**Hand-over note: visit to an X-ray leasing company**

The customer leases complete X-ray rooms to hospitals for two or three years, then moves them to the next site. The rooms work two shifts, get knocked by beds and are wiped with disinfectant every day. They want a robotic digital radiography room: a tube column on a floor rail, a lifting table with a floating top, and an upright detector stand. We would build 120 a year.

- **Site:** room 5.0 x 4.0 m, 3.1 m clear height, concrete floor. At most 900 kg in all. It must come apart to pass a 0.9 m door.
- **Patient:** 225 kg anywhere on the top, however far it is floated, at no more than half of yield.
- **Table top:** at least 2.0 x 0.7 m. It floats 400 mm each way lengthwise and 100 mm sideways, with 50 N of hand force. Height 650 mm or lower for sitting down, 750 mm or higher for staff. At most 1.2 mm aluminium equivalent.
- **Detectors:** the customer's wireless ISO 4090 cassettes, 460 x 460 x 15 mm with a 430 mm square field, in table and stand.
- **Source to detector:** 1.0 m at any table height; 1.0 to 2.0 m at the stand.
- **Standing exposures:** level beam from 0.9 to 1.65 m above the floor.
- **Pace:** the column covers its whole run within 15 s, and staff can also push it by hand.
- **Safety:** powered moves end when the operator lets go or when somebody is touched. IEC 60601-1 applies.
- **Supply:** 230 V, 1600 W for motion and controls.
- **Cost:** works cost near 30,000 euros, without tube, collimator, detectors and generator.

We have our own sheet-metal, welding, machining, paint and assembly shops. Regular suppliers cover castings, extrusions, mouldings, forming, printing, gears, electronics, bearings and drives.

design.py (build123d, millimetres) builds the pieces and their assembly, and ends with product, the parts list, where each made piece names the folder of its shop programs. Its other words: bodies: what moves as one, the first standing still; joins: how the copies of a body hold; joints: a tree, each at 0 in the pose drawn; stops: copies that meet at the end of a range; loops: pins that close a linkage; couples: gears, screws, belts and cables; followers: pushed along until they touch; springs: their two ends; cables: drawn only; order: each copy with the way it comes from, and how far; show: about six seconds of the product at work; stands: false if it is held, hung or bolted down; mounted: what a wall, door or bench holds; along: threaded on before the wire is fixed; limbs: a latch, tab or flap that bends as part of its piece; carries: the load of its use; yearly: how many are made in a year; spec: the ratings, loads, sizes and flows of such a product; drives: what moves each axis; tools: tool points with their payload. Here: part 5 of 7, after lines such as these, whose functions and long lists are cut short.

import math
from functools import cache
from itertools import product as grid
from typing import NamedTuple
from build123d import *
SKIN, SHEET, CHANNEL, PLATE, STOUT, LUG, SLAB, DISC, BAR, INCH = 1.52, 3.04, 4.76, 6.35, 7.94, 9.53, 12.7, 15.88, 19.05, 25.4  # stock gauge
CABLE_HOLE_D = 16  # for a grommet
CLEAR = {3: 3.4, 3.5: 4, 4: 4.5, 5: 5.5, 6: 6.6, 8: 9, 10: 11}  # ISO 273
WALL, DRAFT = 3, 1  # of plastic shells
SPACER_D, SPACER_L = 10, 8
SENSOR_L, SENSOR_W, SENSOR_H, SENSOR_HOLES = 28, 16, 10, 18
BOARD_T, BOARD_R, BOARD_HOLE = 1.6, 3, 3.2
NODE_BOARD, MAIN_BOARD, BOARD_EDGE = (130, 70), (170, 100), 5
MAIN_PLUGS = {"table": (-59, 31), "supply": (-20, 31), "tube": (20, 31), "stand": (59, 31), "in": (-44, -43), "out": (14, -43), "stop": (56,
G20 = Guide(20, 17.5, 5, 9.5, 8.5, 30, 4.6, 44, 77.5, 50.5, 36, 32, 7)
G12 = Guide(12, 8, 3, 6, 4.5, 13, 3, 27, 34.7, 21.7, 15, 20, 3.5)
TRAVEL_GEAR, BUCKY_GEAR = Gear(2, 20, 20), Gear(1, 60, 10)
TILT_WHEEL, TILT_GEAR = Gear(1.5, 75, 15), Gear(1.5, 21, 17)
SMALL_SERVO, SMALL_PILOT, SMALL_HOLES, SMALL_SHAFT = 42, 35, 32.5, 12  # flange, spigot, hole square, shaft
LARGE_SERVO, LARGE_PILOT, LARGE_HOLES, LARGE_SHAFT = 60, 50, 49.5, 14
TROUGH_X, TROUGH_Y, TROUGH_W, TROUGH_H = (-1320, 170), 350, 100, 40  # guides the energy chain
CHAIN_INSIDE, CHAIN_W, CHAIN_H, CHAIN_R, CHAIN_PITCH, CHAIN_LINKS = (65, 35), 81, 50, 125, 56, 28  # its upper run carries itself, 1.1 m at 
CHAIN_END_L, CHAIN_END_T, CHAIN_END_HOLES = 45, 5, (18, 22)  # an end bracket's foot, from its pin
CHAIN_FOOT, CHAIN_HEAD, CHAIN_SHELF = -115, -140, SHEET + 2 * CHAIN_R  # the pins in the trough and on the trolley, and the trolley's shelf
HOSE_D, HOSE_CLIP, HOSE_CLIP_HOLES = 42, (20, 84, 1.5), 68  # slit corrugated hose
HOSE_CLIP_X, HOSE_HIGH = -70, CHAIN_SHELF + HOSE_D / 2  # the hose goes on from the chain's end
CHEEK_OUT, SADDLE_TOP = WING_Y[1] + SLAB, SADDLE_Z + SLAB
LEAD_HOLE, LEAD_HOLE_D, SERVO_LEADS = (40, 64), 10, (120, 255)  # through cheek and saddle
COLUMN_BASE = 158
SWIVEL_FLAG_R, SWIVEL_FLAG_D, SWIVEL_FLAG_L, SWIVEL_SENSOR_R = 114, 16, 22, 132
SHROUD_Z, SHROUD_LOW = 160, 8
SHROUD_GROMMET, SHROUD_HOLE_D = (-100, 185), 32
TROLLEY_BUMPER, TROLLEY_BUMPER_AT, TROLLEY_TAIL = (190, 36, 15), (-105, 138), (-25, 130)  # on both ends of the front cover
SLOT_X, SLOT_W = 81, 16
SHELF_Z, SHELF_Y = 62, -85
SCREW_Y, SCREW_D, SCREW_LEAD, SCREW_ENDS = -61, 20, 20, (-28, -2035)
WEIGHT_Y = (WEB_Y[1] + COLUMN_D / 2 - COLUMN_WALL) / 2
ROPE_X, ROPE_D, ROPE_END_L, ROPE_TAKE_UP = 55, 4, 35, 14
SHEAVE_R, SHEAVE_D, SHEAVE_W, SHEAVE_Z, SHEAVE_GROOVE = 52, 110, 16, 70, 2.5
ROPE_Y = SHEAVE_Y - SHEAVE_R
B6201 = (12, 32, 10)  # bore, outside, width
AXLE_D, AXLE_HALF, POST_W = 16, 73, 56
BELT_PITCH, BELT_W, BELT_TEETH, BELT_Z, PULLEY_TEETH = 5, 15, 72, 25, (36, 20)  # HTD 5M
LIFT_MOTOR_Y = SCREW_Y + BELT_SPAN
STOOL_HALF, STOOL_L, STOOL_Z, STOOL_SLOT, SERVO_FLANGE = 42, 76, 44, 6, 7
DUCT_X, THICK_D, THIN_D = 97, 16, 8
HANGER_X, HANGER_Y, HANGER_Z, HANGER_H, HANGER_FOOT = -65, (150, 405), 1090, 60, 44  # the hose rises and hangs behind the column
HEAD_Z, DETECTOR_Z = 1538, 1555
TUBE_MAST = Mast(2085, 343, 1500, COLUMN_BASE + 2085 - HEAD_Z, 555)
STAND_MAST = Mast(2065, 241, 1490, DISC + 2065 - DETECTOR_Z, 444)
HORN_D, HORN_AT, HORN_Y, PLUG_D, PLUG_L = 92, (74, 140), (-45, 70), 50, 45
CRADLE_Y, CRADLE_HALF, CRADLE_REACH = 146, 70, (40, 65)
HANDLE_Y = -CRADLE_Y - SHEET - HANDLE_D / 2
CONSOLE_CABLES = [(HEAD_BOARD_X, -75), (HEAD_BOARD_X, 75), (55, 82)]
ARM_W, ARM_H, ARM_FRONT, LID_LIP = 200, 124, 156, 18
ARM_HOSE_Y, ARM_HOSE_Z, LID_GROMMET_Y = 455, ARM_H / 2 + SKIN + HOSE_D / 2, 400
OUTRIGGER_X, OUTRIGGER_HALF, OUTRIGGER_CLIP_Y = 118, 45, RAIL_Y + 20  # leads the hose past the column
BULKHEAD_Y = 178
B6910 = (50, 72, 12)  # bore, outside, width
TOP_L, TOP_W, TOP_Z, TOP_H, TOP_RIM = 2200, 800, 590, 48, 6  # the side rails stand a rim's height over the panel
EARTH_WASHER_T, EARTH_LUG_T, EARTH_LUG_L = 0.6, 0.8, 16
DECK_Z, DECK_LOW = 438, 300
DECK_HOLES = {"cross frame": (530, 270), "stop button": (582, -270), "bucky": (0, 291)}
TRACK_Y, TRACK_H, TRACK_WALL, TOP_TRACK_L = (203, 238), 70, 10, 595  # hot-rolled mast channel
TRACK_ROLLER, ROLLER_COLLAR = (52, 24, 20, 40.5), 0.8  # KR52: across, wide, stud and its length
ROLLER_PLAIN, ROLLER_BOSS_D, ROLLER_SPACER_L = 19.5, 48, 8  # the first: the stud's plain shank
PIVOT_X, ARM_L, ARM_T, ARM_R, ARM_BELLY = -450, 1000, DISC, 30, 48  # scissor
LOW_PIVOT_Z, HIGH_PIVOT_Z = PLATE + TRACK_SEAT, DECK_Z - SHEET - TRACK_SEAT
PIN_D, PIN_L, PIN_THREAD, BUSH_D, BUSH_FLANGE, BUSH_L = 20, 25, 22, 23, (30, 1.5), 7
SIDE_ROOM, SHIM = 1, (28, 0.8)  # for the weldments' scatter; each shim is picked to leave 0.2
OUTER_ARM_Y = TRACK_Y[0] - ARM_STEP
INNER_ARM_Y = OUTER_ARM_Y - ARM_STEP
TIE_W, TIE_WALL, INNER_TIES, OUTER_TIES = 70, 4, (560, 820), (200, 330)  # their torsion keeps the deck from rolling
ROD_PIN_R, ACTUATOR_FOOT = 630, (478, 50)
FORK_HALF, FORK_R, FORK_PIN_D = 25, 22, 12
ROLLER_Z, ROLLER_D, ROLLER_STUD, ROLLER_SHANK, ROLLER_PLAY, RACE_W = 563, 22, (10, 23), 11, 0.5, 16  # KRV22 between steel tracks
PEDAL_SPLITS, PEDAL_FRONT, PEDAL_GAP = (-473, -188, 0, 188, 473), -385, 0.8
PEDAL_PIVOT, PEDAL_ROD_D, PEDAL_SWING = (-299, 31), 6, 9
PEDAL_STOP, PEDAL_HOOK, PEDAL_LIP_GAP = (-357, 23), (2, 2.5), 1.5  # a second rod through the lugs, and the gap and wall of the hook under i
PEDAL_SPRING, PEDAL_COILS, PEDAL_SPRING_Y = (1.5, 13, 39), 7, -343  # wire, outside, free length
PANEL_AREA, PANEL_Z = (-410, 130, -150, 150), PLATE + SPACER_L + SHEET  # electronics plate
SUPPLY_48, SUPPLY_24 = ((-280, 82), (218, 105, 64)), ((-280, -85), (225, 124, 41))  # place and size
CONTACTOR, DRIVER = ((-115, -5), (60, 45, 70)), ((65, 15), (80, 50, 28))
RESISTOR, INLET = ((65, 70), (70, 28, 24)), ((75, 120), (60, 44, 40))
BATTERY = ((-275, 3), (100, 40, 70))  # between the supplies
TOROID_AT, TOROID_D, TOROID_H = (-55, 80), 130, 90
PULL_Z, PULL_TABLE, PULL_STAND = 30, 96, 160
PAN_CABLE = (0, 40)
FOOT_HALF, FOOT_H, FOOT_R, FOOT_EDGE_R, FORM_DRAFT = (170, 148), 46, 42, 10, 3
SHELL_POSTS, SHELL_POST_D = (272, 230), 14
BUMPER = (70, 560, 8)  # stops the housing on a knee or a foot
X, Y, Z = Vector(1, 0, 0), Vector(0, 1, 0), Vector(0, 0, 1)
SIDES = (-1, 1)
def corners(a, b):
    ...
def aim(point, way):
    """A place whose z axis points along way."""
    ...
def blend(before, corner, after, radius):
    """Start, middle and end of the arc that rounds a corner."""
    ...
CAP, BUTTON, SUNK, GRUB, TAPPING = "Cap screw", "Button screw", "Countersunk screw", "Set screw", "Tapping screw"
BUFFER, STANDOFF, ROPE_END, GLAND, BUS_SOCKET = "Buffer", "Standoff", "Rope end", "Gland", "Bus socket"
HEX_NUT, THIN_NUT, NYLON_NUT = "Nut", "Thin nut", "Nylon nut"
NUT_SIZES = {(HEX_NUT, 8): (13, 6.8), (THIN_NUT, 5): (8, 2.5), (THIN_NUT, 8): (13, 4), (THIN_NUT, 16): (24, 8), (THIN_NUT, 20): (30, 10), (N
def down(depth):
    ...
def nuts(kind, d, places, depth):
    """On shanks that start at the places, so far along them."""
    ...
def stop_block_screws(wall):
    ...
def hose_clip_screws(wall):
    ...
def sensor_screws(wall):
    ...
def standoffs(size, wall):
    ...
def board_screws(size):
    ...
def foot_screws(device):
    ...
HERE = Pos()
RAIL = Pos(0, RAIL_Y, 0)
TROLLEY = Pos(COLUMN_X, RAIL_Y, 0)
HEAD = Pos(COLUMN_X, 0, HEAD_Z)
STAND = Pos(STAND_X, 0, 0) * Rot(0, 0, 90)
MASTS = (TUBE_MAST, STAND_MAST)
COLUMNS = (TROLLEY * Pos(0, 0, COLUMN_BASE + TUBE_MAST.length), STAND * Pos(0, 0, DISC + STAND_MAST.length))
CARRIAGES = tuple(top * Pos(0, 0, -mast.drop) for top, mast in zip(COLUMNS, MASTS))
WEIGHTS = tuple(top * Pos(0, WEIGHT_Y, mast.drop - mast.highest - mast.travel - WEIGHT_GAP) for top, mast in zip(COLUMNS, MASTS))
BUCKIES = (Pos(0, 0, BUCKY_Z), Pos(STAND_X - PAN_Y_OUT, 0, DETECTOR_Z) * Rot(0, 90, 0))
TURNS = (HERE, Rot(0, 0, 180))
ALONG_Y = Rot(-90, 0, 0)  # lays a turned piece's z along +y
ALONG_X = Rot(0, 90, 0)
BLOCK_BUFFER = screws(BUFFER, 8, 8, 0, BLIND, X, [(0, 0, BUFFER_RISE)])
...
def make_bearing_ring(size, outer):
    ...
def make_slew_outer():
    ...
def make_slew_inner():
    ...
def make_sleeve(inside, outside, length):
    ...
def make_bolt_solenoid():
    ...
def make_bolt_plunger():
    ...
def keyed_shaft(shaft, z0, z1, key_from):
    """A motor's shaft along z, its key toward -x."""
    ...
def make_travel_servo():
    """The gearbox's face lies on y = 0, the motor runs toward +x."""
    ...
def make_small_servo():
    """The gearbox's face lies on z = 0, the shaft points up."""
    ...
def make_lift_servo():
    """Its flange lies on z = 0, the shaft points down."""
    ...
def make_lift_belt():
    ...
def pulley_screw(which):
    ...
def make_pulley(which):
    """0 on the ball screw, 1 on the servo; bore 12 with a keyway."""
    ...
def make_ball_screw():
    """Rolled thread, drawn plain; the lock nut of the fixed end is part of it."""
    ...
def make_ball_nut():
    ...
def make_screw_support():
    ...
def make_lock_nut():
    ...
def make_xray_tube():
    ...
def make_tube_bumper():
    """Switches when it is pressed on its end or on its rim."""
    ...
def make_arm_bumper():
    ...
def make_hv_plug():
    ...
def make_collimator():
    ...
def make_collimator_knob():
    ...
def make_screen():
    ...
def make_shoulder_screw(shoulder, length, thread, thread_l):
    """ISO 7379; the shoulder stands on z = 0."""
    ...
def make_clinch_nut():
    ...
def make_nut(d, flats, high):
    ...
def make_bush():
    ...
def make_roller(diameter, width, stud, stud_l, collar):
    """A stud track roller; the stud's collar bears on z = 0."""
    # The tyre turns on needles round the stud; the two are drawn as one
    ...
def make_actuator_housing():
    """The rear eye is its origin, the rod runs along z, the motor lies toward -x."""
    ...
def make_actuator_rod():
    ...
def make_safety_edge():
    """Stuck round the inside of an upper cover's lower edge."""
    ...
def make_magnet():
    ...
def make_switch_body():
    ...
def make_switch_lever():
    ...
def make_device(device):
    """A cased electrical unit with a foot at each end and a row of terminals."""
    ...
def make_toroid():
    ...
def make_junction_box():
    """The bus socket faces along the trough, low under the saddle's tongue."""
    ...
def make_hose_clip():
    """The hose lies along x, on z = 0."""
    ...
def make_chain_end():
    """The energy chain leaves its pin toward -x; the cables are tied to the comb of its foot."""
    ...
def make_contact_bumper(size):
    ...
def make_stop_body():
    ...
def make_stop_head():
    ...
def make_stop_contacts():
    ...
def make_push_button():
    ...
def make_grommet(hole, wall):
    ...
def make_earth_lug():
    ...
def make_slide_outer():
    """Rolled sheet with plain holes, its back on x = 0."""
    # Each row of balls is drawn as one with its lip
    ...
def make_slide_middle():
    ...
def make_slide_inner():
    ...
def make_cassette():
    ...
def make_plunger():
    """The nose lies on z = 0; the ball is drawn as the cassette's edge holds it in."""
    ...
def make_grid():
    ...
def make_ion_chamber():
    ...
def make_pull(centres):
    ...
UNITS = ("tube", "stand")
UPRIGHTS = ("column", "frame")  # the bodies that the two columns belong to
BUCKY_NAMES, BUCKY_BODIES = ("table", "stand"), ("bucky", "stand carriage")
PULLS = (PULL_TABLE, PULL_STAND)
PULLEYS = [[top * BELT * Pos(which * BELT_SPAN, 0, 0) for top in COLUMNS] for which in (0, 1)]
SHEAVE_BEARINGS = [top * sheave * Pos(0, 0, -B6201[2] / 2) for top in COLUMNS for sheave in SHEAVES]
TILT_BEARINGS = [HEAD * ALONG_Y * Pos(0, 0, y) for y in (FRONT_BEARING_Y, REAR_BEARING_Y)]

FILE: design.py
SMALL_SERVOS = [HEAD * TILT_MOTOR, BUCKY_MOTOR * Rot(0, 0, 90)]
FORK_PINS = [aim(at - Y * FORK_HALF, Y) for at in (FOOT_PIN, ROD_PIN)]
TRACK_ROLLERS = outward(INNER, ARM_L, OUTER_ARM_Y + ARM_T) + outward(OUTER, ARM_L, OUTER_ARM_Y + ARM_T)
PEDAL_RODS = (PEDAL_PIVOT, PEDAL_STOP)
STOPS = [(TABLE_STOP, WALL), (STAND * STAND_STOP, SKIN), (SERVICE_STOP, SKIN), (HEAD * HEAD_STOP, WALL)]  # place, and the panel under it
NODES = [TROLLEY * TROLLEY_NODE, HEAD * HEAD_NODE, STAND * STAND_NODE]
SMALL_GROMMETS = [*(Pos(*at, DECK_Z - SHEET) for at in DECK_HOLES.values()), *(HEAD * aim((x, -CRADLE_Y, z), -Y) for x, z in CONSOLE_CABLES), BUCKIES[1] * Pos(*PAN_CABLE, 0)]
EARTH_STUDS = {name: frame * place for name, (_, frame, place, _) in EARTHS.items()}
CHAIN_ENDS = [RAIL * FIXED_END, TROLLEY * MOVING_END]
HOSE_CLIPS = [TROLLEY * BRACKET_CLIP, *(COLUMNS[0] * HANGER * clip for clip in HANGER_CLIPS), HEAD * OUTRIGGER_CLIP, HEAD * LID_CLIP]
STOP_BLOCKS = [RAIL * at for at in TRAVEL_STOPS] + [top * at for top, mast in zip(COLUMNS, MASTS) for at in lift_stops(mast)]
CLINCH_NUTS = [at * place for at in BUCKIES for place in PAN_NUTS + TRAY_NUTS] + PLINTH_NUTS
LIMIT_SENSORS = [TROLLEY * at for at in TRAVEL_SENSORS] + [top * at for top, mast in zip(COLUMNS, MASTS) for at in lift_sensors(mast)] + [TROLLEY * at for at in SWIVEL_SENSORS]
BUTTONS = [(STAND * at, SKIN) for at in STAND_BUTTONS] + [(HEAD * at, SHEET) for at in HANDLE_KEYS]  # place, and the panel under it
CLIP_T = 1.3


def column_fixings(k):
    unit, body, mast, top = UNITS[k], UPRIGHTS[k], MASTS[k], COLUMNS[k]
    foot = top * Pos(0, 0, -mast.length)
    return {
        f"{unit} guides": (body, lift_guide_screws(mast).at(*lift_guides(mast)).at(top)),
        f"{unit} stops": (body, stop_block_screws(WEB_T).at(*lift_stops(mast)).at(top)),
        f"{unit} buffers": (body, BLOCK_BUFFER.at(*lift_stops(mast)).at(top)),
        f"{unit} sensors": (body, sensor_screws(WEB_T).at(*lift_sensors(mast)).at(top)),
        f"{unit} supports": (body, SUPPORT_SCREWS.at(*SUPPORTS).at(top)),
        f"{unit} head plate": (body, HEAD_PLATE_SCREWS.at(top)),
        f"{unit} strip head": (body, STRIP_HEAD_SCREWS.at(top)),
        f"{unit} foot": (body, FOOT_SCREWS.at(foot)),
        f"{unit} strip foot": (body, STRIP_FOOT_SCREWS.at(foot)),
        f"{unit} cleat": (body, CLEAT_SCREWS.at(foot)),
        f"{unit} axle": (body, AXLE_SCREWS.at(top * AXLE)),
        f"{unit} servo": (body, LIFT_MOTOR_SCREWS.at(top * LIFT_MOTOR)),
        f"{unit} servo nuts": (body, nuts(NYLON_NUT, 5, LIFT_MOTOR_SCREWS.places, LIFT_MOTOR_SCREWS.grip).at(top * LIFT_MOTOR)),
        f"{unit} cap": (body, COLUMN_CAP_SCREWS.at(*POSTS).at(top)),
        f"{unit} screw pulley": (f"{unit} screw", pulley_screw(0).at(PULLEYS[0][k])),
        f"{unit} servo pulley": (f"{unit} rotor", pulley_screw(1).at(PULLEYS[1][k])),
        f"{unit} blocks": (f"{unit} carriage", LIFT_BLOCK_SCREWS.at(CARRIAGES[k])),
        f"{unit} nut": (f"{unit} carriage", NUT_SCREWS.at(CARRIAGES[k] * NUT)),
        f"{unit} carriage ropes": (f"{unit} carriage", CARRIAGE_ROPE_ENDS.at(CARRIAGES[k])),
        f"{unit} rope lock nuts": (f"{unit} carriage", nuts(THIN_NUT, 8, CARRIAGE_ROPE_ENDS.places, ROPE_TAKE_UP - NUT_SIZES[THIN_NUT, 8][1]).at(CARRIAGES[k])),
        f"{unit} rope nuts": (f"{unit} carriage", nuts(HEX_NUT, 8, CARRIAGE_ROPE_ENDS.places, CARRIAGE_ROPE_ENDS.grip).at(CARRIAGES[k])),
        f"{unit} shoes": (f"{unit} weight", SHOE_SCREWS.at(*shoes(mast)).at(WEIGHTS[k])),
        f"{unit} weight ropes": (f"{unit} weight", WEIGHT_ROPE_ENDS.at(WEIGHTS[k])),
    }


def bucky_fixings(k):
    unit, body, frame = BUCKY_NAMES[k], BUCKY_BODIES[k], BUCKIES[k]
    return {
        f"{unit} slides": (body, SLIDE_SCREWS.at(*SLIDES).at(frame)),
        f"{unit} pan lid": (body, PAN_LID_SCREWS.at(frame)),
        f"{unit} chamber": (body, CHAMBER_SCREWS.at(frame)),
        f"{unit} grid grip": (f"{unit} grid", GRID_GRIP_SCREWS.at(frame)),
        f"{unit} tray": (f"{unit} tray", TRAY_SCREWS.at(*SLIDES).at(frame)),
        f"{unit} cassette stop": (f"{unit} tray", BACK_STOP_SCREWS.at(frame)),
        f"{unit} fences": (f"{unit} tray", FENCE_SCREWS.at(*FENCES).at(frame)),
        f"{unit} jaws": (f"{unit} tray", JAW_SCREWS.at(*JAWS).at(frame)),
        f"{unit} pull": (f"{unit} tray", pull_screws(PULLS[k]).at(frame)),
    }


FIXINGS = {  # what is screwed in: the body that it moves with, and its places in the room
    "travel guides": ("frame", TRAVEL_GUIDE_SCREWS.at(*TRAVEL_GUIDES).at(RAIL)),
    "travel stops": ("frame", TRAVEL_STOP_SCREWS.at(RAIL)),
    "travel buffers": ("frame", BLOCK_BUFFER.at(*TRAVEL_STOPS).at(RAIL)),
    "limit flags": ("frame", FLAG_SCREWS.at(*FLAGS).at(RAIL)),
    "travel rack": ("frame", RACK_SCREWS.at(RAIL * RACK)),
    "rail cover": ("frame", ROOF_SCREWS.at(RAIL)),
    "cap brackets": ("frame", CAP_BRACKET_SCREWS.at(*RAIL_ENDS).at(RAIL)),
    "rail caps": ("frame", RAIL_CAP_SCREWS.at(*RAIL_ENDS).at(RAIL)),
    "junction box": ("frame", JUNCTION_SCREWS.at(RAIL)),
    "fixed chain end": ("frame", FIXED_END_SCREWS.at(RAIL)),
    "travel sensors": ("trolley", TRAVEL_SENSOR_SCREWS.at(TROLLEY)),
    "skates": ("trolley", SKATE_SCREWS.at(*TURNS).at(TROLLEY)),
    "saddle": ("trolley", SADDLE_SCREWS.at(*TURNS).at(TROLLEY)),
    "travel servo": ("trolley", TRAVEL_MOTOR_SCREWS.at(TROLLEY * TRAVEL_MOTOR)),
    "travel motor plate": ("trolley", MOTOR_PLATE_SCREWS.at(TROLLEY * TRAVEL_MOTOR)),
    "travel pinion": ("travel rotor", pinion_screw(TRAVEL_GEAR, LARGE_SHAFT).at(TROLLEY * TRAVEL_PINION)),
    "outer ring": ("trolley", SLEW_OUTER_SCREWS.at(TROLLEY * SLEW)),
    "inner ring": ("column", SLEW_INNER_SCREWS.at(TROLLEY * SLEW)),
    "solenoid": ("trolley", BOLT_SCREWS.at(TROLLEY)),
    "swivel sensors": ("trolley", SWIVEL_SENSOR_SCREWS.at(TROLLEY)),
    "swivel flag": ("column", SWIVEL_FLAG_SCREW.at(TROLLEY * SWIVEL_FLAG)),
    "moving chain end": ("trolley", MOVING_END_SCREWS.at(TROLLEY)),
    "bracket clip": ("trolley", hose_clip_screws(CHANNEL).at(HOSE_CLIPS[0])),
    "trolley standoffs": ("trolley", standoffs(NODE_BOARD, SLAB).at(NODES[0])),
    "trolley board": ("trolley", board_screws(NODE_BOARD).at(NODES[0])),
    "trolley covers": ("trolley", (FRONT_SHROUD_SCREWS + REAR_SHROUD_SCREWS).at(TROLLEY)),
    "tube gland": ("column", TUBE_GLAND.at(COLUMNS[0])),
    "hanger": ("column", HANGER_SCREWS.at(COLUMNS[0] * HANGER)),
    "hanger clips": ("column", hose_clip_screws(SHEET).at(*HOSE_CLIPS[1:3])),
    **column_fixings(0),
    "arm": ("tube carriage", EAR_SCREWS.at(*EARS).at(CARRIAGES[0])),
    "tilt housing": ("tube carriage", HOUSING_SCREWS.at(HEAD)),
    "tilt servo": ("tube carriage", TILT_MOTOR_SCREWS.at(HEAD * TILT_MOTOR)),
    "tilt pinion": ("tilt rotor", pinion_screw(TILT_GEAR, SMALL_SHAFT).at(HEAD * TILT_PINION)),
    "nose": ("tube carriage", NOSE_SCREWS.at(HEAD)),
    "tilt stops": ("tube carriage", TILT_STOPS.at(HEAD)),
    "tilt stop nuts": ("tube carriage", nuts(THIN_NUT, 5, TILT_STOPS.places, SHEET).at(HEAD)),
    "arm lid": ("tube carriage", LID_SCREWS.at(HEAD)),
    "outrigger clip": ("tube carriage", hose_clip_screws(SHEET).at(HOSE_CLIPS[3])),
    "lid clip": ("tube carriage", LID_CLIP_SCREWS.at(HEAD)),
    "lid clip nuts": ("tube carriage", nuts(THIN_NUT, 5, LID_CLIP_SCREWS.places, LID_CLIP_SCREWS.grip).at(HEAD)),
    "tilt dog": ("head", TILT_DOG.at(HEAD)),
    "cradle": ("head", CRADLE_SCREWS.at(HEAD)),
    "port": ("head", PORT_SCREWS.at(HEAD)),
    "collar": ("head", COLLAR_SCREWS.at(HEAD)),
    "proximity sensor": ("head", PROXIMITY_SCREWS.at(HEAD)),
    "console": ("head", CONSOLE_SCREWS.at(HEAD)),
    "console standoffs": ("head", standoffs(NODE_BOARD, SHEET).at(NODES[1])),
    "console board": ("head", board_screws(NODE_BOARD).at(NODES[1])),
    "console shell": ("head", SHELL_SCREWS.at(HEAD)),
    "electronics plate": ("frame", PANEL_SCREWS),
    "devices": ("frame", sum(map(foot_screws, DEVICES[1:]), foot_screws(DEVICES[0]))),
    "toroid": ("frame", TOROID_SCREW),
    "floor glands": ("frame", FLOOR_GLANDS),
    "hood standoffs": ("frame", HOOD_STANDOFFS),
    "hood": ("frame", HOOD_SCREWS),
    "main standoffs": ("frame", standoffs(MAIN_BOARD, SHEET).at(MAIN)),
    "main board": ("frame", board_screws(MAIN_BOARD).at(MAIN)),
    "stop bracket": ("frame", SERVICE_SCREWS),
    "pedal switches": ("frame", SWITCH_SCREWS.at(*PEDAL_SWITCHES)),
    "spring seats": ("frame", SPRING_SEATS),
    "plinth": ("frame", PLINTH_SCREWS),
    "plinth back": ("frame", PLINTH_BACK_SCREWS),
    "base pivots": ("frame", nuts(THIN_NUT, 16, PIVOTS[:2], SLAB)),
    "outer rollers": ("outer scissor", nuts(THIN_NUT, 20, TRACK_ROLLERS[2:], ARM_T + ROLLER_SPACER_L)),
    "top tracks": ("deck", TRACK_SCREWS.at(*TURNS)),
    "beams": ("deck", BEAM_SCREWS.at(*BEAMS)),
    "hold-downs": ("deck", HOLD_DOWN_SCREWS.at(*BEAMS)),
    "beam caps": ("deck", BEAM_CAP_SCREWS.at(*BEAM_ENDS).at(*BEAMS)),
    "cross guides": ("deck", CROSS_GUIDE_SCREWS.at(CROSS_GUIDE).at(*BEAMS)),
    "cross buffers": ("deck", CROSS_BUFFERS.at(*BEAMS)),
    "bucky guides": ("deck", BUCKY_GUIDE_SCREWS.at(*BUCKY_GUIDES)),
    "bucky buffers": ("deck", BUCKY_BUFFER.at(*BEAMS[::-1])),
    "pinion guards": ("deck", GUARD_SCREWS.at(*GUARDS)),
    "bucky servo": ("deck", BUCKY_MOTOR_SCREWS.at(BUCKY_MOTOR)),
    "bucky pinion": ("bucky rotor", pinion_screw(BUCKY_GEAR, SMALL_SHAFT).at(BUCKY_PINION)),
    "upper covers": ("deck", COVER_SCREWS.at(*TURNS)),
    "bands": ("deck", BAND_SCREWS.at(*TURNS)),
    "bucky blocks": ("bucky", BUCKY_BLOCK_SCREWS.at(*BUCKY_BLOCKS).at(BUCKIES[0])),
    "bucky rack": ("bucky", BUCKY_RACK_SCREWS.at(BUCKIES[0] * BUCKY_RACK)),
    **bucky_fixings(0),
    "cross bars": ("cross frame", CROSS_BAR_SCREWS.at(*BEAMS)),
    "magnets": ("cross frame", MAGNET_SCREWS.at(*MAGNETS).at(*TURNS)),
    "glides": ("cross frame", GLIDE_SCREWS.at(*GLIDES).at(*TURNS)),
    "top stops": ("top", TOP_STOP_SCREWS.at(*TOP_STOPS)),
    "end trims": ("top", TRIM_SCREWS.at(*TURNS)),
    **column_fixings(1),
    "foot cover": ("frame", FOOT_COVER_SCREWS.at(STAND)),
    "box base": ("frame", BOX_BASE_SCREWS.at(STAND)),
    "box standoffs": ("frame", standoffs(NODE_BOARD, SHEET).at(NODES[2])),

    "box board": ("frame", board_screws(NODE_BOARD).at(NODES[2])),
    "box lid": ("frame", BOX_LID_SCREWS.at(STAND)),
    "stand socket": ("frame", STAND_SOCKET.at(STAND)),
    "stand gland": ("frame", STAND_GLAND.at(STAND)),
    "detector bracket": ("stand carriage", BRACKET_EAR_SCREWS.at(*EARS).at(CARRIAGES[1])),
    "housing back": ("stand carriage", BACK_SCREWS.at(CARRIAGES[1])),
    "housing nuts": ("stand carriage", nuts(NYLON_NUT, 6, BACK_SCREWS.places, BACK_SCREWS.grip).at(CARRIAGES[1])),
    "stand pan": ("stand carriage", PAN_SCREWS.at(BUCKIES[1])),
    **bucky_fixings(1),
    "shell posts": ("stand carriage", POST_SCREWS.at(BUCKIES[1])),
    "side grips": ("stand carriage", GRIP_SCREWS.at(BUCKIES[1])),
    "grip socket": ("stand carriage", SOCKET_SCREWS.at(BUCKIES[1] * SOCKET_PLACE)),
    "grip bolt": ("stand carriage", LOOP_BOLT.at(BUCKIES[1] * SOCKET_PLACE)),
    "overhead grip": ("stand carriage", LOOP_SCREW.at(BUCKIES[1] * SOCKET_PLACE)),
    **{f"{name} earth": (body, earth_screw(name).at(frame)) for name, (body, frame, _, _) in EARTHS.items()},
}


def seats(kind, d, length):
    """The places of all fasteners of one size."""
    return [place for _, s in FIXINGS.values() if s[:3] == (kind, d, length) for place in s.places]


if __name__ == "__main__":
    assembly = Compound(children=[
        RAIL * make_rail_base(),  # Rail base-1
        RAIL * make_rail_cover(),  # Rail cover-1
        *[RAIL * end * make_rail_cap() for end in RAIL_ENDS],  # Rail cap
        *[RAIL * end * make_cap_bracket() for end in RAIL_ENDS],  # Cap bracket
        RAIL * make_trough(),  # Trough-1
        RAIL * make_junction_box(),  # Junction box-1
        *[RAIL * at * make_guide_rail(G20, TRAVEL_GUIDE_L, TRAVEL_GUIDE_SCREWS) for at in TRAVEL_GUIDES],  # Travel guide
        RAIL * RACK * make_travel_rack(),  # Travel rack-1
        *[at * make_stop_block() for at in STOP_BLOCKS],  # Stop block
        *[RAIL * at * make_limit_flag() for at in FLAGS],  # Limit flag
        *[at * make_limit_sensor() for at in LIMIT_SENSORS],  # Limit sensor
        *[at * make_chain_end() for at in CHAIN_ENDS],  # Chain end
        *[at * make_hose_clip() for at in HOSE_CLIPS],  # Hose clip
        *[at * make_guide_block(G20) for at in [TROLLEY * t * p for t in TURNS for p in SKATE_BLOCKS] + [c * p for c in CARRIAGES for p in LIFT_BLOCKS] + [b * p for b in BEAMS for p in CROSS_BLOCKS]],  # Guide block
        *[TROLLEY * turn * make_wing() for turn in TURNS],  # Wing
        *[TROLLEY * turn * make_cheek() for turn in TURNS],  # Cheek
        TROLLEY * make_saddle(),  # Saddle-1
        TROLLEY * make_hose_bracket(),  # Hose bracket-1
        TROLLEY * TRAVEL_MOTOR * make_travel_motor_plate(),  # Travel motor plate-1
        TROLLEY * TRAVEL_MOTOR * make_travel_servo(),  # Travel servo-1
        TROLLEY * TRAVEL_MOTOR * Rot(90, 0, 90) * keyed_shaft(LARGE_SHAFT, -20, 47, 20),  # Travel servo shaft-1
        TROLLEY * TRAVEL_PINION * make_travel_pinion(),  # Travel pinion-1
        TROLLEY * SLEW * make_slew_outer(),  # Swivel outer ring-1
        TROLLEY * SLEW * make_slew_inner(),  # Swivel inner ring-1
        TROLLEY * SLEW * make_swivel_hub(),  # Swivel hub-1
        TROLLEY * make_detent_disc(),  # Detent disc-1
        TROLLEY * SWIVEL_FLAG * make_swivel_flag(),  # Swivel flag-1
        *[TROLLEY * at * make_stop_post() for at in STOP_POSTS],  # Stop post
        TROLLEY * make_bolt_solenoid(),  # Lock solenoid-1
        TROLLEY * make_bolt_plunger(),  # Lock bolt-1
        TROLLEY * make_front_trolley_cover(),  # Front trolley cover-1
        TROLLEY * make_rear_trolley_cover(),  # Rear trolley cover-1
        *[TROLLEY * at * make_contact_bumper(TROLLEY_BUMPER) for at in TROLLEY_BUMPERS],  # Trolley bumper
        *[at * make_grommet(SHROUD_HOLE_D, SKIN) for at in (TROLLEY * Pos(*SHROUD_GROMMET, SHROUD_Z), HEAD * Pos(0, LID_GROMMET_Y, ARM_H / 2))],  # Grommet
        *[at * make_grommet(CABLE_HOLE_D, SHEET) for at in SMALL_GROMMETS],  # Small grommet
        COLUMNS[0] * make_tube_column(),  # Tube column-1
        COLUMNS[1] * make_stand_column(),  # Stand column-1
        COLUMNS[0] * make_tube_strip(),  # Tube strip-1
        COLUMNS[1] * make_stand_strip(),  # Stand strip-1
        *[top * Pos(0, 0, -mast.length) * make_strip_cleat() for top, mast in zip(COLUMNS, MASTS)],  # Strip cleat
        COLUMNS[0] * HANGER * make_hose_hanger(),  # Hose hanger-1
        *[COLUMNS[0] * at * make_guide_rail(G20, lift_guide_length(TUBE_MAST), lift_guide_screws(TUBE_MAST)) for at in lift_guides(TUBE_MAST)],  # Tube guide
        *[COLUMNS[1] * at * make_guide_rail(G20, lift_guide_length(STAND_MAST), lift_guide_screws(STAND_MAST)) for at in lift_guides(STAND_MAST)],  # Stand guide
        *[at * make_carriage_plate() for at in CARRIAGES],  # Carriage plate
        *[at * ear * make_carriage_ear() for at in CARRIAGES for ear in EARS],  # Carriage ear
        *[at * make_nut_shelf() for at in CARRIAGES],  # Nut shelf
        *[at * NUT * make_ball_nut() for at in CARRIAGES],  # Ball nut
        *[top * Pos(0, SCREW_Y, 0) * Rot(0, 0, 90) * make_ball_screw() for top in COLUMNS],  # Ball screw
        *[top * at * make_screw_support() for top in COLUMNS for at in SUPPORTS],  # Screw support
        *[top * at * make_pedestal() for top in COLUMNS for at in SUPPORTS],  # Pedestal
        WEIGHTS[0] * make_tube_counterweight(),  # Tube counterweight-1
        WEIGHTS[1] * make_stand_counterweight(),  # Stand counterweight-1
        *[weight * at * make_weight_shoe() for weight, mast in zip(WEIGHTS, MASTS) for at in shoes(mast)],  # Weight shoe
        *[top * make_head_plate() for top in COLUMNS],  # Head plate
        *[top * at * make_axle_post() for top in COLUMNS for at in POSTS],  # Axle post
        *[top * LIFT_MOTOR * make_motor_stool() for top in COLUMNS],  # Motor stool
        *[top * AXLE * ALONG_X * make_sheave_axle() for top in COLUMNS],  # Sheave axle
        *[top * at * make_sheave() for top in COLUMNS for at in SHEAVES],  # Sheave
        *[at * make_bearing_ring(B6201, True) for at in SHEAVE_BEARINGS],  # Sheave outer ring
        *[at * make_bearing_ring(B6201, False) for at in SHEAVE_BEARINGS],  # Sheave inner ring
        *[at * Pos(0, 0, B6201[2]) * make_sleeve(B6201[0] + 0.2, AXLE_D, AXLE_HALF - ROPE_X - B6201[2] / 2) for at in SHEAVE_BEARINGS],  # Axle sleeve
        *[top * LIFT_MOTOR * make_lift_servo() for top in COLUMNS],  # Lift servo
        *[top * LIFT_MOTOR * Rot(180, 0, -90) * keyed_shaft(SMALL_SHAFT, -20, STOOL_Z - BELT_Z + 10, 10) for top in COLUMNS],  # Lift servo shaft
        *[at * make_pulley(0) for at in PULLEYS[0]],  # Screw pulley
        *[at * make_pulley(1) for at in PULLEYS[1]],  # Servo pulley
        *[top * BELT * make_lift_belt() for top in COLUMNS],  # Lift belt
        *[top * make_column_cap() for top in COLUMNS],  # Column cap
        HEAD * make_root_plate(),  # Root plate-1
        HEAD * make_outrigger(),  # Outrigger-1
        HEAD * make_arm(),  # Arm-1
        HEAD * make_arm_lid(),  # Arm lid-1
        HEAD * make_arm_bumper(),  # Arm bumper-1
        HEAD * make_bulkhead(),  # Bulkhead-1
        HEAD * make_nose_plate(),  # Nose plate-1
        *[HEAD * at * down(SHEET) * make_sleeve(4.5, 8, BULKHEAD_Y - ARM_FRONT) for at in NOSE_SCREWS.places],  # Nose spacer
        HEAD * ALONG_Y * make_tilt_housing(),  # Tilt housing-1
        *[at * make_bearing_ring(B6910, True) for at in TILT_BEARINGS],  # Tilt outer ring
        *[at * make_bearing_ring(B6910, False) for at in TILT_BEARINGS],  # Tilt inner ring
        HEAD * ALONG_Y * make_tilt_shaft(),  # Tilt shaft-1
        TILT_BEARINGS[1] * Pos(0, 0, B6910[2]) * make_lock_nut(),  # Lock nut-1
        *[at * make_small_servo() for at in SMALL_SERVOS],  # Geared servo
        *[at * keyed_shaft(SMALL_SHAFT, -15, 26, 7) for at in SMALL_SERVOS],  # Geared servo shaft
        HEAD * TILT_PINION * make_tilt_pinion(),  # Tilt pinion-1
        HEAD * make_cradle(),  # Cradle-1
        *[HEAD * at * make_cradle_rib() for at in CRADLE_RIBS],  # Cradle rib
        HEAD * make_xray_tube(),  # X-ray tube-1
        *[HEAD * flip * make_tube_bumper() for flip in FLIPS],  # Tube bumper
        *[HEAD * at * make_hv_plug() for at in HV_PLUGS],  # High-voltage plug
        HEAD * RING * make_port_ring(),  # Port ring-1
        HEAD * make_collimator(),  # Collimator-1
        *[HEAD * at * make_collimator_knob() for at in KNOBS],  # Collimator knob
        HEAD * PROXIMITY * make_limit_sensor(),  # Proximity sensor-1
        HEAD * make_console_plate(),  # Console plate-1
        HEAD * Pos(0, HANDLE_Y, 0) * Rot(90, 0, 0) * make_loop_handle(),  # Loop handle-1
        HEAD * make_console_shell(),  # Console shell-1
        HEAD * make_bezel(),  # Bezel-1
        HEAD * make_screen(),  # Touch screen-1
        *[at * make_node_board() for at in NODES],  # Node board
        HERE * make_floor_plate(),  # Floor plate-1
        *[at * make_base_track() for at in BASE_TRACKS],  # Base track
        *[Pos(PIVOT_X, 0, LOW_PIVOT_Z) * at * make_base_lug() for at in layers(OUTER_ARM_Y, SLAB)],  # Base lug
        *[Pos(FOOT_PIN) * at * make_foot_lug() for at in layers(FORK_HALF - LUG, LUG)],  # Foot lug
        *[turn * make_cover_post() for turn in TURNS],  # Cover post
        HERE * make_plinth(),  # Plinth-1
        HERE * make_plinth_back(),  # Plinth back-1
        *[Pos(x, 0, 0) * make_pedal_lug() for x in PEDAL_SPLITS],  # Pedal lug
        HERE * make_kick_bar(),  # Kick bar-1
        *[Pos(0, *at) * make_pedal_rod() for at in PEDAL_RODS],  # Pedal rod
        *[aim((side * (PEDAL_SPLITS[-1] + SHEET / 2), *at), X * side) * make_sleeve(PEDAL_ROD_D, 12, CLIP_T) for at in PEDAL_RODS for side in SIDES],  # Push-on clip
        *[Pos(x, 0, 0) * make_long_pedal() for x in PEDALS[::3]],  # Long pedal
        *[Pos(x, 0, 0) * make_short_pedal() for x in PEDALS[1:3]],  # Short pedal
        *[Pos(x, PEDAL_SPRING_Y, PLATE) * make_pedal_spring() for x in PEDALS],  # Pedal spring
        *[at * make_switch_body() for at in PEDAL_SWITCHES],  # Pedal switch
        *[at * make_switch_lever() for at in PEDAL_SWITCHES],  # Switch lever
        HERE * make_electronics_plate(),  # Electronics plate-1
        HERE * make_drip_hood(),  # Drip hood-1
        *[at * down(SHEET) * make_sleeve(CLEAR[5], SPACER_D, SPACER_L) for at in PANEL_SCREWS.places],  # Spacer
        Pos(*SUPPLY_48[0], PANEL_Z) * make_device(SUPPLY_48),  # Drive supply-1
        Pos(*SUPPLY_24[0], PANEL_Z) * make_device(SUPPLY_24),  # Control supply-1
        Pos(*CONTACTOR[0], PANEL_Z) * make_device(CONTACTOR),  # Contactor-1
        Pos(*DRIVER[0], PANEL_Z) * make_device(DRIVER),  # Actuator driver-1
        Pos(*RESISTOR[0], PANEL_Z) * make_device(RESISTOR),  # Brake resistor-1
        Pos(*INLET[0], PANEL_Z) * make_device(INLET),  # Mains inlet-1
        Pos(*BATTERY[0], PANEL_Z) * make_device(BATTERY),  # Buffer battery-1
        Pos(*TOROID_AT, PANEL_Z) * make_toroid(),  # Transformer-1
        Pos(*TOROID_AT, PANEL_Z) * down(SHEET) * make_nut(6, 10, 5.2),  # Transformer nut-1
        *[at * Pos(0, 0, z) * make_sleeve(5.3, 10, EARTH_WASHER_T) for at in EARTH_STUDS.values() for z in (0, EARTH_WASHER_T + EARTH_LUG_T)],  # Earth lock washer
        *[at * Pos(0, 0, EARTH_WASHER_T) * make_earth_lug() for at in EARTH_STUDS.values()],  # Earth lug
        MAIN * make_main_board(),  # Main board-1
        SERVICE_STOP * make_stop_bracket(),  # Stop bracket-1
        *[at * make_stop_body() for at, _ in STOPS],  # Stop collar
        *[at * make_stop_head() for at, _ in STOPS],  # Stop button
        *[at * Pos(0, 0, -panel) * make_stop_contacts() for at, panel in STOPS],  # Stop contacts
        *[INNER * flip * Pos(0, INNER_ARM_Y, 0) * make_inner_arm() for flip in FLIPS[::-1]],  # Inner arm
        *[OUTER * at * make_outer_arm() for at in layers(OUTER_ARM_Y, ARM_T)],  # Outer arm
        *[INNER * Pos(x, 0, 0) * make_inner_tie() for x in INNER_TIES],  # Inner tie
        *[OUTER * Pos(x, 0, 0) * make_outer_tie() for x in OUTER_TIES],  # Outer tie
        *[INNER * Pos(ROD_PIN_R, 0, 0) * at * make_rod_lug() for at in layers(FORK_HALF - LUG, LUG)],  # Rod lug
        *[at * make_bush() for at in BUSHES],  # Bush
        *[at * make_sleeve(PIN_D + 0.2, *SHIM) for at in PIVOTS],  # Pivot shim
        *[at * make_shoulder_screw(PIN_D, PIN_L, 16, PIN_THREAD) for at in PIVOTS],  # Pivot screw
        *[at * down(0) * make_roller_boss() for at in TRACK_ROLLERS[:2]],  # Roller boss
        *[at * down(ARM_T) * make_sleeve(TRACK_ROLLER[2] + 0.5, 36, ROLLER_SPACER_L) for at in TRACK_ROLLERS[2:]],  # Roller spacer
        *[at * make_roller(*TRACK_ROLLER, ROLLER_COLLAR) for at in TRACK_ROLLERS],  # Track roller
        ACTUATOR * make_actuator_housing(),  # Actuator-1
        ACTUATOR * Pos(0, 0, actuator_length(TOP_Z)) * make_actuator_rod(),  # Actuator rod-1
        FORK_PINS[0] * make_shoulder_screw(FORK_PIN_D, 2 * FORK_HALF, 10, 16),  # Load pin-1
        FORK_PINS[1] * make_shoulder_screw(FORK_PIN_D, 2 * FORK_HALF, 10, 16),  # Fork pin-1
        *[at * down(0) * make_nut(10, 16, 11.4) for at in FORK_PINS],  # Fork nut
        *[at * make_top_track() for at in TOP_TRACKS],  # Top track
        *[Pos(PIVOT_X, 0, HIGH_PIVOT_Z) * at * make_track_lug() for at in layers(TRACK_Y[0], BAR)],  # Track lug
        HERE * make_deck(),  # Deck-1
        BUCKY_MOTOR * make_bucky_motor_plate(),  # Bucky motor plate-1
        BUCKY_PINION * make_bucky_pinion(),  # Bucky pinion-1
        *[at * make_pinion_guard() for at in GUARDS],  # Pinion guard
        *[at * make_clinch_standoff() for at in COVER_STANDOFFS],  # Cover standoff
        *[turn * make_safety_edge() for turn in TURNS],  # Safety edge
        *[turn * make_upper_cover() for turn in TURNS],  # Upper cover
        *[turn * make_frame_band() for turn in TURNS],  # Frame band
        *[at * make_beam() for at in BEAMS],  # Beam
        *[at * make_cross_stop() for at in BEAMS],  # Cross stop
        BEAMS[0] * BEAM_ENDS[0] * make_stop_cap(),  # Stop cap-1
        *[beam * end * make_beam_cap() for beam, end in list(grid(BEAMS, BEAM_ENDS))[1:]],  # Beam cap
        *[at * CROSS_GUIDE * make_guide_rail(G20, CROSS_GUIDE_L, CROSS_GUIDE_SCREWS) for at in BEAMS],  # Cross guide
        *[at * CROSS_GUIDE * make_guide_block(G20, 60) for at in BEAMS],  # Rail brake
        *[at * make_cross_bar() for at in BEAMS],  # Cross bar
        *[at * dog * make_cross_dog() for at in BEAMS for dog in CROSS_DOGS],  # Cross dog
        *[turn * make_long_bar() for turn in TURNS],  # Long bar
        *[at * make_roller(ROLLER_D, 12, *ROLLER_STUD, 0.6) for at in TOP_ROLLERS],  # Top roller
        *[turn * at * make_magnet() for turn in TURNS for at in MAGNETS],  # Brake magnet
        *[turn * at * make_top_glide() for turn in TURNS for at in GLIDES],  # Top glide
        *[turn * make_side_rail() for turn in TURNS],  # Side rail
        *[turn * make_brake_strip() for turn in TURNS],  # Brake strip
        *[turn * at * make_roller_track() for turn in TURNS for at in RACES],  # Roller track
        HERE * make_top_panel(),  # Top panel-1
        *[turn * make_end_trim() for turn in TURNS],  # End trim
        *[at * make_top_stop() for at in TOP_STOPS],  # Top stop
        *[at * make_guide_rail(G12, BUCKY_GUIDE_L, BUCKY_GUIDE_SCREWS) for at in BUCKY_GUIDES],  # Bucky guide
        *[BUCKIES[0] * at * make_guide_block(G12) for at in BUCKY_BLOCKS],  # Bucky block
        BUCKIES[0] * BUCKY_RACK * make_bucky_rack(),  # Bucky rack-1
        *[at * make_bucky_pan() for at in BUCKIES],  # Bucky pan
        *[at * make_bucky_lid() for at in BUCKIES],  # Bucky lid
        *[at * make_grid() for at in BUCKIES],  # Grid
        *[at * make_grid_frame() for at in BUCKIES],  # Grid frame
        *[at * side * make_grid_runner() for at in BUCKIES for side in RUNNERS],  # Grid runner

        *[at * make_ion_chamber() for at in BUCKIES],  # Ion chamber
        BUCKIES[0] * make_grid_grip(),  # Grid grip-1
        BUCKIES[1] * make_grid_grip(),  # Stand grid grip-1
        *[at * slide * make_slide_outer() for at in BUCKIES for slide in SLIDES],  # Slide channel
        *[at * slide * make_slide_middle() for at in BUCKIES for slide in SLIDES],  # Slide middle
        *[at * slide * make_slide_inner() for at in BUCKIES for slide in SLIDES],  # Slide runner
        *[at * make_clinch_nut() for at in CLINCH_NUTS],  # Clinch nut
        *[at * make_tray() for at in BUCKIES],  # Tray
        *[at * make_cassette() for at in BUCKIES],  # Detector
        *[at * make_cassette_stop() for at in BUCKIES],  # Cassette stop
        *[at * fence * make_cassette_fence() for at in BUCKIES for fence in FENCES],  # Cassette fence
        *[at * jaw * make_cassette_jaw() for at in BUCKIES for jaw in JAWS],  # Cassette jaw
        *[at * jaw * PLUNGER * make_plunger() for at in BUCKIES for jaw in JAWS],  # Ball plunger
        BUCKIES[0] * make_table_tray_front(),  # Table tray front-1
        BUCKIES[1] * make_stand_tray_front(),  # Stand tray front-1
        BUCKIES[0] * make_pull(PULL_TABLE),  # Table pull-1
        BUCKIES[1] * make_pull(PULL_STAND),  # Stand pull-1
        STAND * make_foot_plate(),  # Foot plate-1
        STAND * make_foot_cover(),  # Foot cover-1
        *[STAND * at * down(WALL) * make_sleeve(CLEAR[5], SPACER_D, FOOT_H - WALL - DISC) for at in FOOT_COVER_SCREWS.places],  # Foot spacer
        STAND * make_box_base(),  # Box base-1
        STAND * make_box_lid(),  # Box lid-1
        *[at * make_push_button() for at, _ in BUTTONS],  # Push button
        *[at * down(panel) * make_nut(16, 19, 3) for at, panel in BUTTONS],  # Button nut
        CARRIAGES[1] * make_detector_bracket(),  # Detector bracket-1
        BUCKIES[1] * make_housing_back(),  # Housing back-1
        BUCKIES[1] * make_detector_shell(),  # Detector shell-1
        BUCKIES[1] * BUMPER_PLACE * make_contact_bumper(BUMPER),  # Housing bumper-1
        *[BUCKIES[1] * Pos(x, y, 0) * make_shell_post() for x, y in corners(*SHELL_POSTS)],  # Shell post
        *[BUCKIES[1] * at * make_side_grip() for at in GRIPS],  # Side grip
        BUCKIES[1] * SOCKET_PLACE * make_grip_socket(),  # Grip socket-1
        LOOP * make_overhead_grip(),  # Overhead grip-1
        *[at * make_fastener(CAP, 3, 8) for at in seats(CAP, 3, 8)],  # Cap screw M3x8
        *[at * make_fastener(CAP, 3, 16) for at in seats(CAP, 3, 16)],  # Cap screw M3x16
        *[at * make_fastener(CAP, 4, 12) for at in seats(CAP, 4, 12)],  # Cap screw M4x12
        *[at * make_fastener(CAP, 5, 6) for at in seats(CAP, 5, 6)],  # Cap screw M5x6
        *[at * make_fastener(CAP, 5, 8) for at in seats(CAP, 5, 8)],  # Cap screw M5x8
        *[at * make_fastener(CAP, 5, 16) for at in seats(CAP, 5, 16)],  # Cap screw M5x16
        *[at * make_fastener(CAP, 5, 18) for at in seats(CAP, 5, 18)],  # Cap screw M5x18
        *[at * make_fastener(CAP, 5, 20) for at in seats(CAP, 5, 20)],  # Cap screw M5x20
        *[at * make_fastener(CAP, 5, 25) for at in seats(CAP, 5, 25)],  # Cap screw M5x25
        *[at * make_fastener(CAP, 5, 35) for at in seats(CAP, 5, 35)],  # Cap screw M5x35
        *[at * make_fastener(CAP, 5, 40) for at in seats(CAP, 5, 40)],  # Cap screw M5x40
        *[at * make_fastener(CAP, 6, 10) for at in seats(CAP, 6, 10)],  # Cap screw M6x10
        *[at * make_fastener(CAP, 6, 16) for at in seats(CAP, 6, 16)],  # Cap screw M6x16
        *[at * make_fastener(CAP, 6, 20) for at in seats(CAP, 6, 20)],  # Cap screw M6x20
        *[at * make_fastener(CAP, 6, 25) for at in seats(CAP, 6, 25)],  # Cap screw M6x25
        *[at * make_fastener(CAP, 6, 55) for at in seats(CAP, 6, 55)],  # Cap screw M6x55
        *[at * make_fastener(CAP, 6, 90) for at in seats(CAP, 6, 90)],  # Cap screw M6x90
        *[at * make_fastener(CAP, 6, 100) for at in seats(CAP, 6, 100)],  # Cap screw M6x100
        *[at * make_fastener(CAP, 8, 30) for at in seats(CAP, 8, 30)],  # Cap screw M8x30
        *[at * make_fastener(BUTTON, 3, 5) for at in seats(BUTTON, 3, 5)],  # Button screw M3x5
        *[at * make_fastener(BUTTON, 3, 6) for at in seats(BUTTON, 3, 6)],  # Button screw M3x6
        *[at * make_fastener(BUTTON, 4, 8) for at in seats(BUTTON, 4, 8)],  # Button screw M4x8
        *[at * make_fastener(BUTTON, 4, 10) for at in seats(BUTTON, 4, 10)],  # Button screw M4x10
        *[at * make_fastener(BUTTON, 4, 16) for at in seats(BUTTON, 4, 16)],  # Button screw M4x16
        *[at * make_fastener(BUTTON, 4, 35) for at in seats(BUTTON, 4, 35)],  # Button screw M4x35
        *[at * make_fastener(BUTTON, 5, 8) for at in seats(BUTTON, 5, 8)],  # Button screw M5x8
        *[at * make_fastener(BUTTON, 5, 10) for at in seats(BUTTON, 5, 10)],  # Button screw M5x10
        *[at * make_fastener(BUTTON, 5, 16) for at in seats(BUTTON, 5, 16)],  # Button screw M5x16
        *[at * make_fastener(BUTTON, 5, 20) for at in seats(BUTTON, 5, 20)],  # Button screw M5x20
        *[at * make_fastener(BUTTON, 5, 40) for at in seats(BUTTON, 5, 40)],  # Button screw M5x40
        *[at * make_fastener(BUTTON, 6, 10) for at in seats(BUTTON, 6, 10)],  # Button screw M6x10
        *[at * make_fastener(SUNK, 3, 14) for at in seats(SUNK, 3, 14)],  # Countersunk screw M3x14
        *[at * make_fastener(SUNK, 4, 10) for at in seats(SUNK, 4, 10)],  # Countersunk screw M4x10
        *[at * make_fastener(SUNK, 4, 12) for at in seats(SUNK, 4, 12)],  # Countersunk screw M4x12
        *[at * make_fastener(SUNK, 4, 16) for at in seats(SUNK, 4, 16)],  # Countersunk screw M4x16
        *[at * make_fastener(SUNK, 4, 20) for at in seats(SUNK, 4, 20)],  # Countersunk screw M4x20
        *[at * make_fastener(SUNK, 5, 8) for at in seats(SUNK, 5, 8)],  # Countersunk screw M5x8
        *[at * make_fastener(SUNK, 5, 10) for at in seats(SUNK, 5, 10)],  # Countersunk screw M5x10
        *[at * make_fastener(SUNK, 5, 12) for at in seats(SUNK, 5, 12)],  # Countersunk screw M5x12
        *[at * make_fastener(SUNK, 5, 16) for at in seats(SUNK, 5, 16)],  # Countersunk screw M5x16
        *[at * make_fastener(SUNK, 5, 20) for at in seats(SUNK, 5, 20)],  # Countersunk screw M5x20
        *[at * make_fastener(SUNK, 5, 25) for at in seats(SUNK, 5, 25)],  # Countersunk screw M5x25
        *[at * make_fastener(SUNK, 5, 30) for at in seats(SUNK, 5, 30)],  # Countersunk screw M5x30
        *[at * make_fastener(SUNK, 5, 45) for at in seats(SUNK, 5, 45)],  # Countersunk screw M5x45
        *[at * make_fastener(SUNK, 6, 20) for at in seats(SUNK, 6, 20)],  # Countersunk screw M6x20
        *[at * make_fastener(SUNK, 6, 25) for at in seats(SUNK, 6, 25)],  # Countersunk screw M6x25
        *[at * make_fastener(SUNK, 8, 40) for at in seats(SUNK, 8, 40)],  # Countersunk screw M8x40
        *[at * make_fastener(SUNK, 8, 60) for at in seats(SUNK, 8, 60)],  # Countersunk screw M8x60
        *[at * make_fastener(GRUB, 4, 6) for at in seats(GRUB, 4, 6)],  # Set screw M4x6
        *[at * make_fastener(GRUB, 6, 12) for at in seats(GRUB, 6, 12)],  # Set screw M6x12
        *[at * make_fastener(GRUB, 6, 20) for at in seats(GRUB, 6, 20)],  # Set screw M6x20
        *[at * make_fastener(TAPPING, 3.5, 9.5) for at in seats(TAPPING, 3.5, 9.5)],  # Tapping screw 3.5x9.5
        *[at * make_fastener(TAPPING, 3.5, 13) for at in seats(TAPPING, 3.5, 13)],  # Tapping screw 3.5x13
        *[at * make_fastener(BUFFER, 6, 8) for at in seats(BUFFER, 6, 8)],  # Buffer M6x8
        *[at * make_fastener(BUFFER, 8, 8) for at in seats(BUFFER, 8, 8)],  # Buffer M8x8
        *[at * make_fastener(STANDOFF, 3, 6) for at in seats(STANDOFF, 3, 6)],  # Standoff M3x6
        *[at * make_fastener(STANDOFF, 5, 6) for at in seats(STANDOFF, 5, 6)],  # Standoff M5x6
        *[at * make_fastener(ROPE_END, 8, 20) for at in seats(ROPE_END, 8, 20)],  # Rope end M8x20
        *[at * make_fastener(ROPE_END, 8, 40) for at in seats(ROPE_END, 8, 40)],  # Rope end M8x40
        *[at * make_fastener(GLAND, 20, 5) for at in seats(GLAND, 20, 5)],  # Gland M20x5
        *[at * make_fastener(BUS_SOCKET, 20, 5) for at in seats(BUS_SOCKET, 20, 5)],  # Bus socket M20x5
        *[at * make_fastener(HEX_NUT, 8, 6.8) for at in seats(HEX_NUT, 8, 6.8)],  # Nut M8
        *[at * make_fastener(THIN_NUT, 5, 2.5) for at in seats(THIN_NUT, 5, 2.5)],  # Thin nut M5
        *[at * make_fastener(THIN_NUT, 8, 4) for at in seats(THIN_NUT, 8, 4)],  # Thin nut M8
        *[at * make_fastener(THIN_NUT, 16, 8) for at in seats(THIN_NUT, 16, 8)],  # Thin nut M16
        *[at * make_fastener(THIN_NUT, 20, 10) for at in seats(THIN_NUT, 20, 10)],  # Thin nut M20
        *[at * make_fastener(NYLON_NUT, 5, 6.2) for at in seats(NYLON_NUT, 5, 6.2)],  # Nylon nut M5
        *[at * make_fastener(NYLON_NUT, 6, 7) for at in seats(NYLON_NUT, 6, 7)],  # Nylon nut M6
    ])


def xyz(v):
    return [round(c, 3) + 0.0 for c in Vector(v)]


def run(body, frame, *points):
    return [(body, point(frame, *at)) for at in points]


def cable(d, way, finish="black rubber", radius=None):
    """Straights, and bends of three diameters' radius, through the corners of a way."""
    through = [(*way[0], way[1][1] - way[0][1])]
    for (_, a), (body, b), (_, c) in zip(way, way[1:], way[2:]):
        turn = (b - a).get_angle(c - b)
        start, middle, end = blend(a, b, c, radius or (10 if turn < 12 else 3) * d) if turn > 0.01 else (b, b, b)
        through += [(body, start, b - a), *[(body, middle, end - start)] * bool(radius), (body, end, c - b)]
    through.append((*way[-1], way[-1][1] - way[-2][1]))
    kept = [p for p, after in zip(through, through[1:]) if (after[1] - p[1]).length > 0.5] + through[-1:]
    return {"d": d, "finish": finish, "through": [[body, xyz(at), xyz(heading.normalized())] for body, at, heading in kept]}


def terminal(device, k):
    """The top of a unit's k-th terminal, counted from the middle of its row."""
    (x, y), (length, _, height) = device
    return x + length / 2 - 7, y + 9.5 * k, PANEL_Z + height / 2 + 3


def plug(board, plugs, name, aside=0):
    """The top of a plug on a board."""
    x, y = plugs[name]
    return tuple(point(board, x + aside, y, BOARD_T + PLUG_H))


def over(at, z):
    return at[0], at[1], z


def jumper(d, a, b, z, finish="black rubber"):
    return cable(d, run("frame", HERE, a, over(a, z), over(b, z), b), finish)


def main_plug(name, aside=0):
    return plug(MAIN, MAIN_PLUGS, name, aside)


def up_to_deck(start, x, y, z):
    """From the electronics plate, over a track, and up in a loop that has slack for the lift."""
    return run("frame", HERE, start, over(start, z), (x, y, z), (x - 300, y, z), (x - 300, y, z + 80)) + run("deck", HERE, (x - 300, y, 310 + z / 5), (x, y, 310 + z / 5))


def up_the_column(k, side, y, rise):
    """From the rear duct through the head plate."""
    return run(UPRIGHTS[k], COLUMNS[k], (side * DUCT_X, y, -200), (side * DUCT_X, y, rise))


def front_loop(side):
    """On the stand: from over the head plate down into the hanging loop, up to the carriage and out through a slot."""
    x, over, near, far, out = side * DUCT_X, -30, -8, -61, 42
    low = -(STAND_MAST.drop + STAND_MAST.highest + STAND_MAST.travel) / 2 - 70
    return (run("frame", COLUMNS[1], (x, over, 80), (x, over, -100), (x, near, low + 200), (x, near, low), (x, far, low))
            + run("stand carriage", CARRIAGES[1], (x, far, -54), (side * SLOT_X, far, out - 22), (side * SLOT_X, far, out), (side * SLOT_X, -135, out)))


def energy_chain():
    """From pin to pin: it lies in the trough, and its loop rolls at half the trolley's speed."""
    # The links are drawn as one band of the chain's height
    foot, head = (point(end, 0, 0, CHAIN_H / 2) for end in CHAIN_ENDS)
    loop = (foot.X + head.X + math.pi * CHAIN_R - CHAIN_LINKS * CHAIN_PITCH) / 2 - CHAIN_R - 0.1
    return cable(CHAIN_H, run("frame", HERE, foot, (loop, foot.Y, foot.Z), (loop, head.Y, head.Z + 0.1)) + run("trolley", HERE, head + Z * 0.1), "black plastic", CHAIN_R)


def hose():
    """Takes the cables from the energy chain, climbs behind the column and hangs in a loop from there to the arm."""
    riser, fall = HANGER_Y
    arch, loop, beside = COLUMN_BASE + HANGER_Z + 140, 800, OUTRIGGER_X + SHEET + HOSE_D / 2
    way = (run("trolley", TROLLEY, (HOSE_MOUTH, TROUGH_Y, HOSE_HIGH), (70, TROUGH_Y, HOSE_HIGH), (80, TROUGH_Y + 85, 680))
           + run("column", TROLLEY, (HANGER_X, riser, 960), (HANGER_X, riser, arch), (HANGER_X, fall, arch), (HANGER_X, fall, loop))
           + run("tube carriage", TROLLEY, (110, 215, loop), (110, 215, HEAD_Z + ARM_HOSE_Z), (beside, 60, HEAD_Z + ARM_HOSE_Z))
           + run("tube carriage", HEAD, (beside, 680, ARM_HOSE_Z), (0, 560, ARM_HOSE_Z), (0, HOSE_END, ARM_HOSE_Z)))
    return cable(HOSE_D, way, "grey plastic", 3 * HOSE_D)


def into_hose(d, aside, rise):
    """Over the comb of the chain's moving end."""
    return cable(d, run("trolley", TROLLEY, *((x, TROUGH_Y + aside, HOSE_HIGH + rise) for x in (CHAIN_HEAD, HOSE_MOUTH))), "grey rubber")


def from_hose(x):
    """Out of the hose's slit, beside the trolley's clip."""
    return run("trolley", TROLLEY, (HOSE_MOUTH + x, TROUGH_Y - HOSE_D / 2 + 4, HOSE_HIGH))


def through_cover(x, y, high, low):
    """Down through the trolley's grommet."""
    return run("trolley", TROLLEY, *((SHROUD_GROMMET[0] + x, SHROUD_GROMMET[1] + y, z) for z in (high, low)))


def into_arm(x):
    """From the hose's end down through the lid's grommet."""
    z = ARM_HOSE_Z - 10
    return run("tube carriage", HEAD, (x, HOSE_END, z), (x, LID_GROMMET_Y, z), (x, LID_GROMMET_Y, 9))


def core_into_arm(x, y):
    """The same way for a thin core, which leaves the grommet at y."""
    z = ARM_HOSE_Z - 16
    return run("tube carriage", HEAD, (x, HOSE_END, z), (x, LID_GROMMET_Y + y, z), (x, LID_GROMMET_Y + y, 20))


def through_shaft(x, z):
    return run("tube carriage", HEAD, (x, 340, z), (x, 280, z)) + run("head", HEAD, (x, 122, z))


def into_chain(d, x, y, aside, finish="grey rubber"):
    """Along the trough, to lie side by side in the energy chain."""
    low, high, comb = SHEET + d / 2, SHEET + (CHAIN_H - CHAIN_INSIDE[1] + d) / 2, CHAIN_FOOT + CHAIN_END_L
    return cable(d, run("frame", RAIL, (x, y, low), (comb + 90, y, low), (comb + 20, TROUGH_Y + aside, high), (CHAIN_FOOT, TROUGH_Y + aside, high)), finish)


def high_voltage(side):
    """From the hose's end to a plug, in a loop that winds round the arm as the head tilts."""
    x, z, (u, v) = -9 * side, ARM_HOSE_Z + 6, HORN_AT
    loop = ((x, 330, z), (30, 330, 235), (u, 470, 240), (u, 470, v)) if side > 0 else ((x, 380, z), (140, 380, z), (140, 400, -60), (u, 400, -v))
    return cable(THICK_D, run("tube carriage", HEAD, (x, HOSE_END, z), *loop[:2]) + run("head", HEAD, *loop[2:], (u, HORN_Y[1] + PLUG_L, side * v)), "grey rubber")


def rope(k, side):
    x, top = side * ROPE_X, COLUMNS[k]
    return cable(ROPE_D, run(f"{UNITS[k]} carriage", CARRIAGES[k], (x, ROPE_Y, SHELF_Z + SLAB + ROPE_TAKE_UP + ROPE_END_L - 9)) + run(UPRIGHTS[k], top, (x, ROPE_Y, SHEAVE_Z + SHEAVE_R + 0.1), (x, WEIGHT_Y, SHEAVE_Z + SHEAVE_R + 0.1))
                 + run(f"{UNITS[k]} weight", WEIGHTS[k], (x, 0, ROPE_END_L - 9)), "steel", SHEAVE_R)


def lift_sensor_lead(k, which):
    """Up the front chamber's corner to the servo's limit input."""
    at, x, y = lift_sensors(MASTS[k])[which].position, -101, -5 - 5 * which
    return cable(3, run(UPRIGHTS[k], COLUMNS[k], (at.X - SENSOR_W / 2, 3, at.Z), (x, 3, at.Z), (x, 3, at.Z + 30), (x, y, at.Z + 110), (x, y, 20), (x + 5, y, 140 + 10 * which), (x + 5, LIFT_MOTOR_Y, 140 + 10 * which), (-LARGE_SERVO / 2, LIFT_MOTOR_Y, 140 + 10 * which)))


def to_servo(k, side, y):
    """From the rear duct to a plug of the lift servo."""
    return up_the_column(k, side, y, 160)[:1] + run(UPRIGHTS[k], COLUMNS[k], (side * DUCT_X, y, 160), (side * LARGE_SERVO / 2, LIFT_MOTOR_Y + 8, 160))


def travel_sensor_lead(which):
    """Over the wing and through the cheek to the servo's limit input."""
    at, x, z = TRAVEL_SENSORS[which].position, LEAD_HOLE[0] + 2 * SIDES[which], LEAD_HOLE[1]
    return cable(3, run("trolley", TROLLEY, (at.X, at.Y + SENSOR_W / 2, at.Z + 6), (at.X, 120, at.Z + 6), (x, 150, z), (x, CHEEK_OUT + PLATE + 10, z)))


def swivel_sensor_lead(which):
    """Under the disc, outside the flag's circle, to the trolley's board."""
    side, r, z, end = 1 if which == 2 else -1, SWIVEL_SENSOR_R, SADDLE_TOP + 5, node_plug(0, "in", 4 * which - 4)
    start = [(-SENSOR_L / 2, -r, z), (-60, -r, z), (-r - 9, -100, 136)] if which == 1 else [(side * r, SENSOR_L / 2, z), (side * r, 40, z), (side * (r + 3), 75, 136)]
    x, y, _ = Vector(end) - TROLLEY.position
    return cable(3, run("trolley", TROLLEY, *start, (side * (r + 5), 160, 136), (side * (r + 5), 200, 154), (x, y, 154)) + run("trolley", HERE, end))
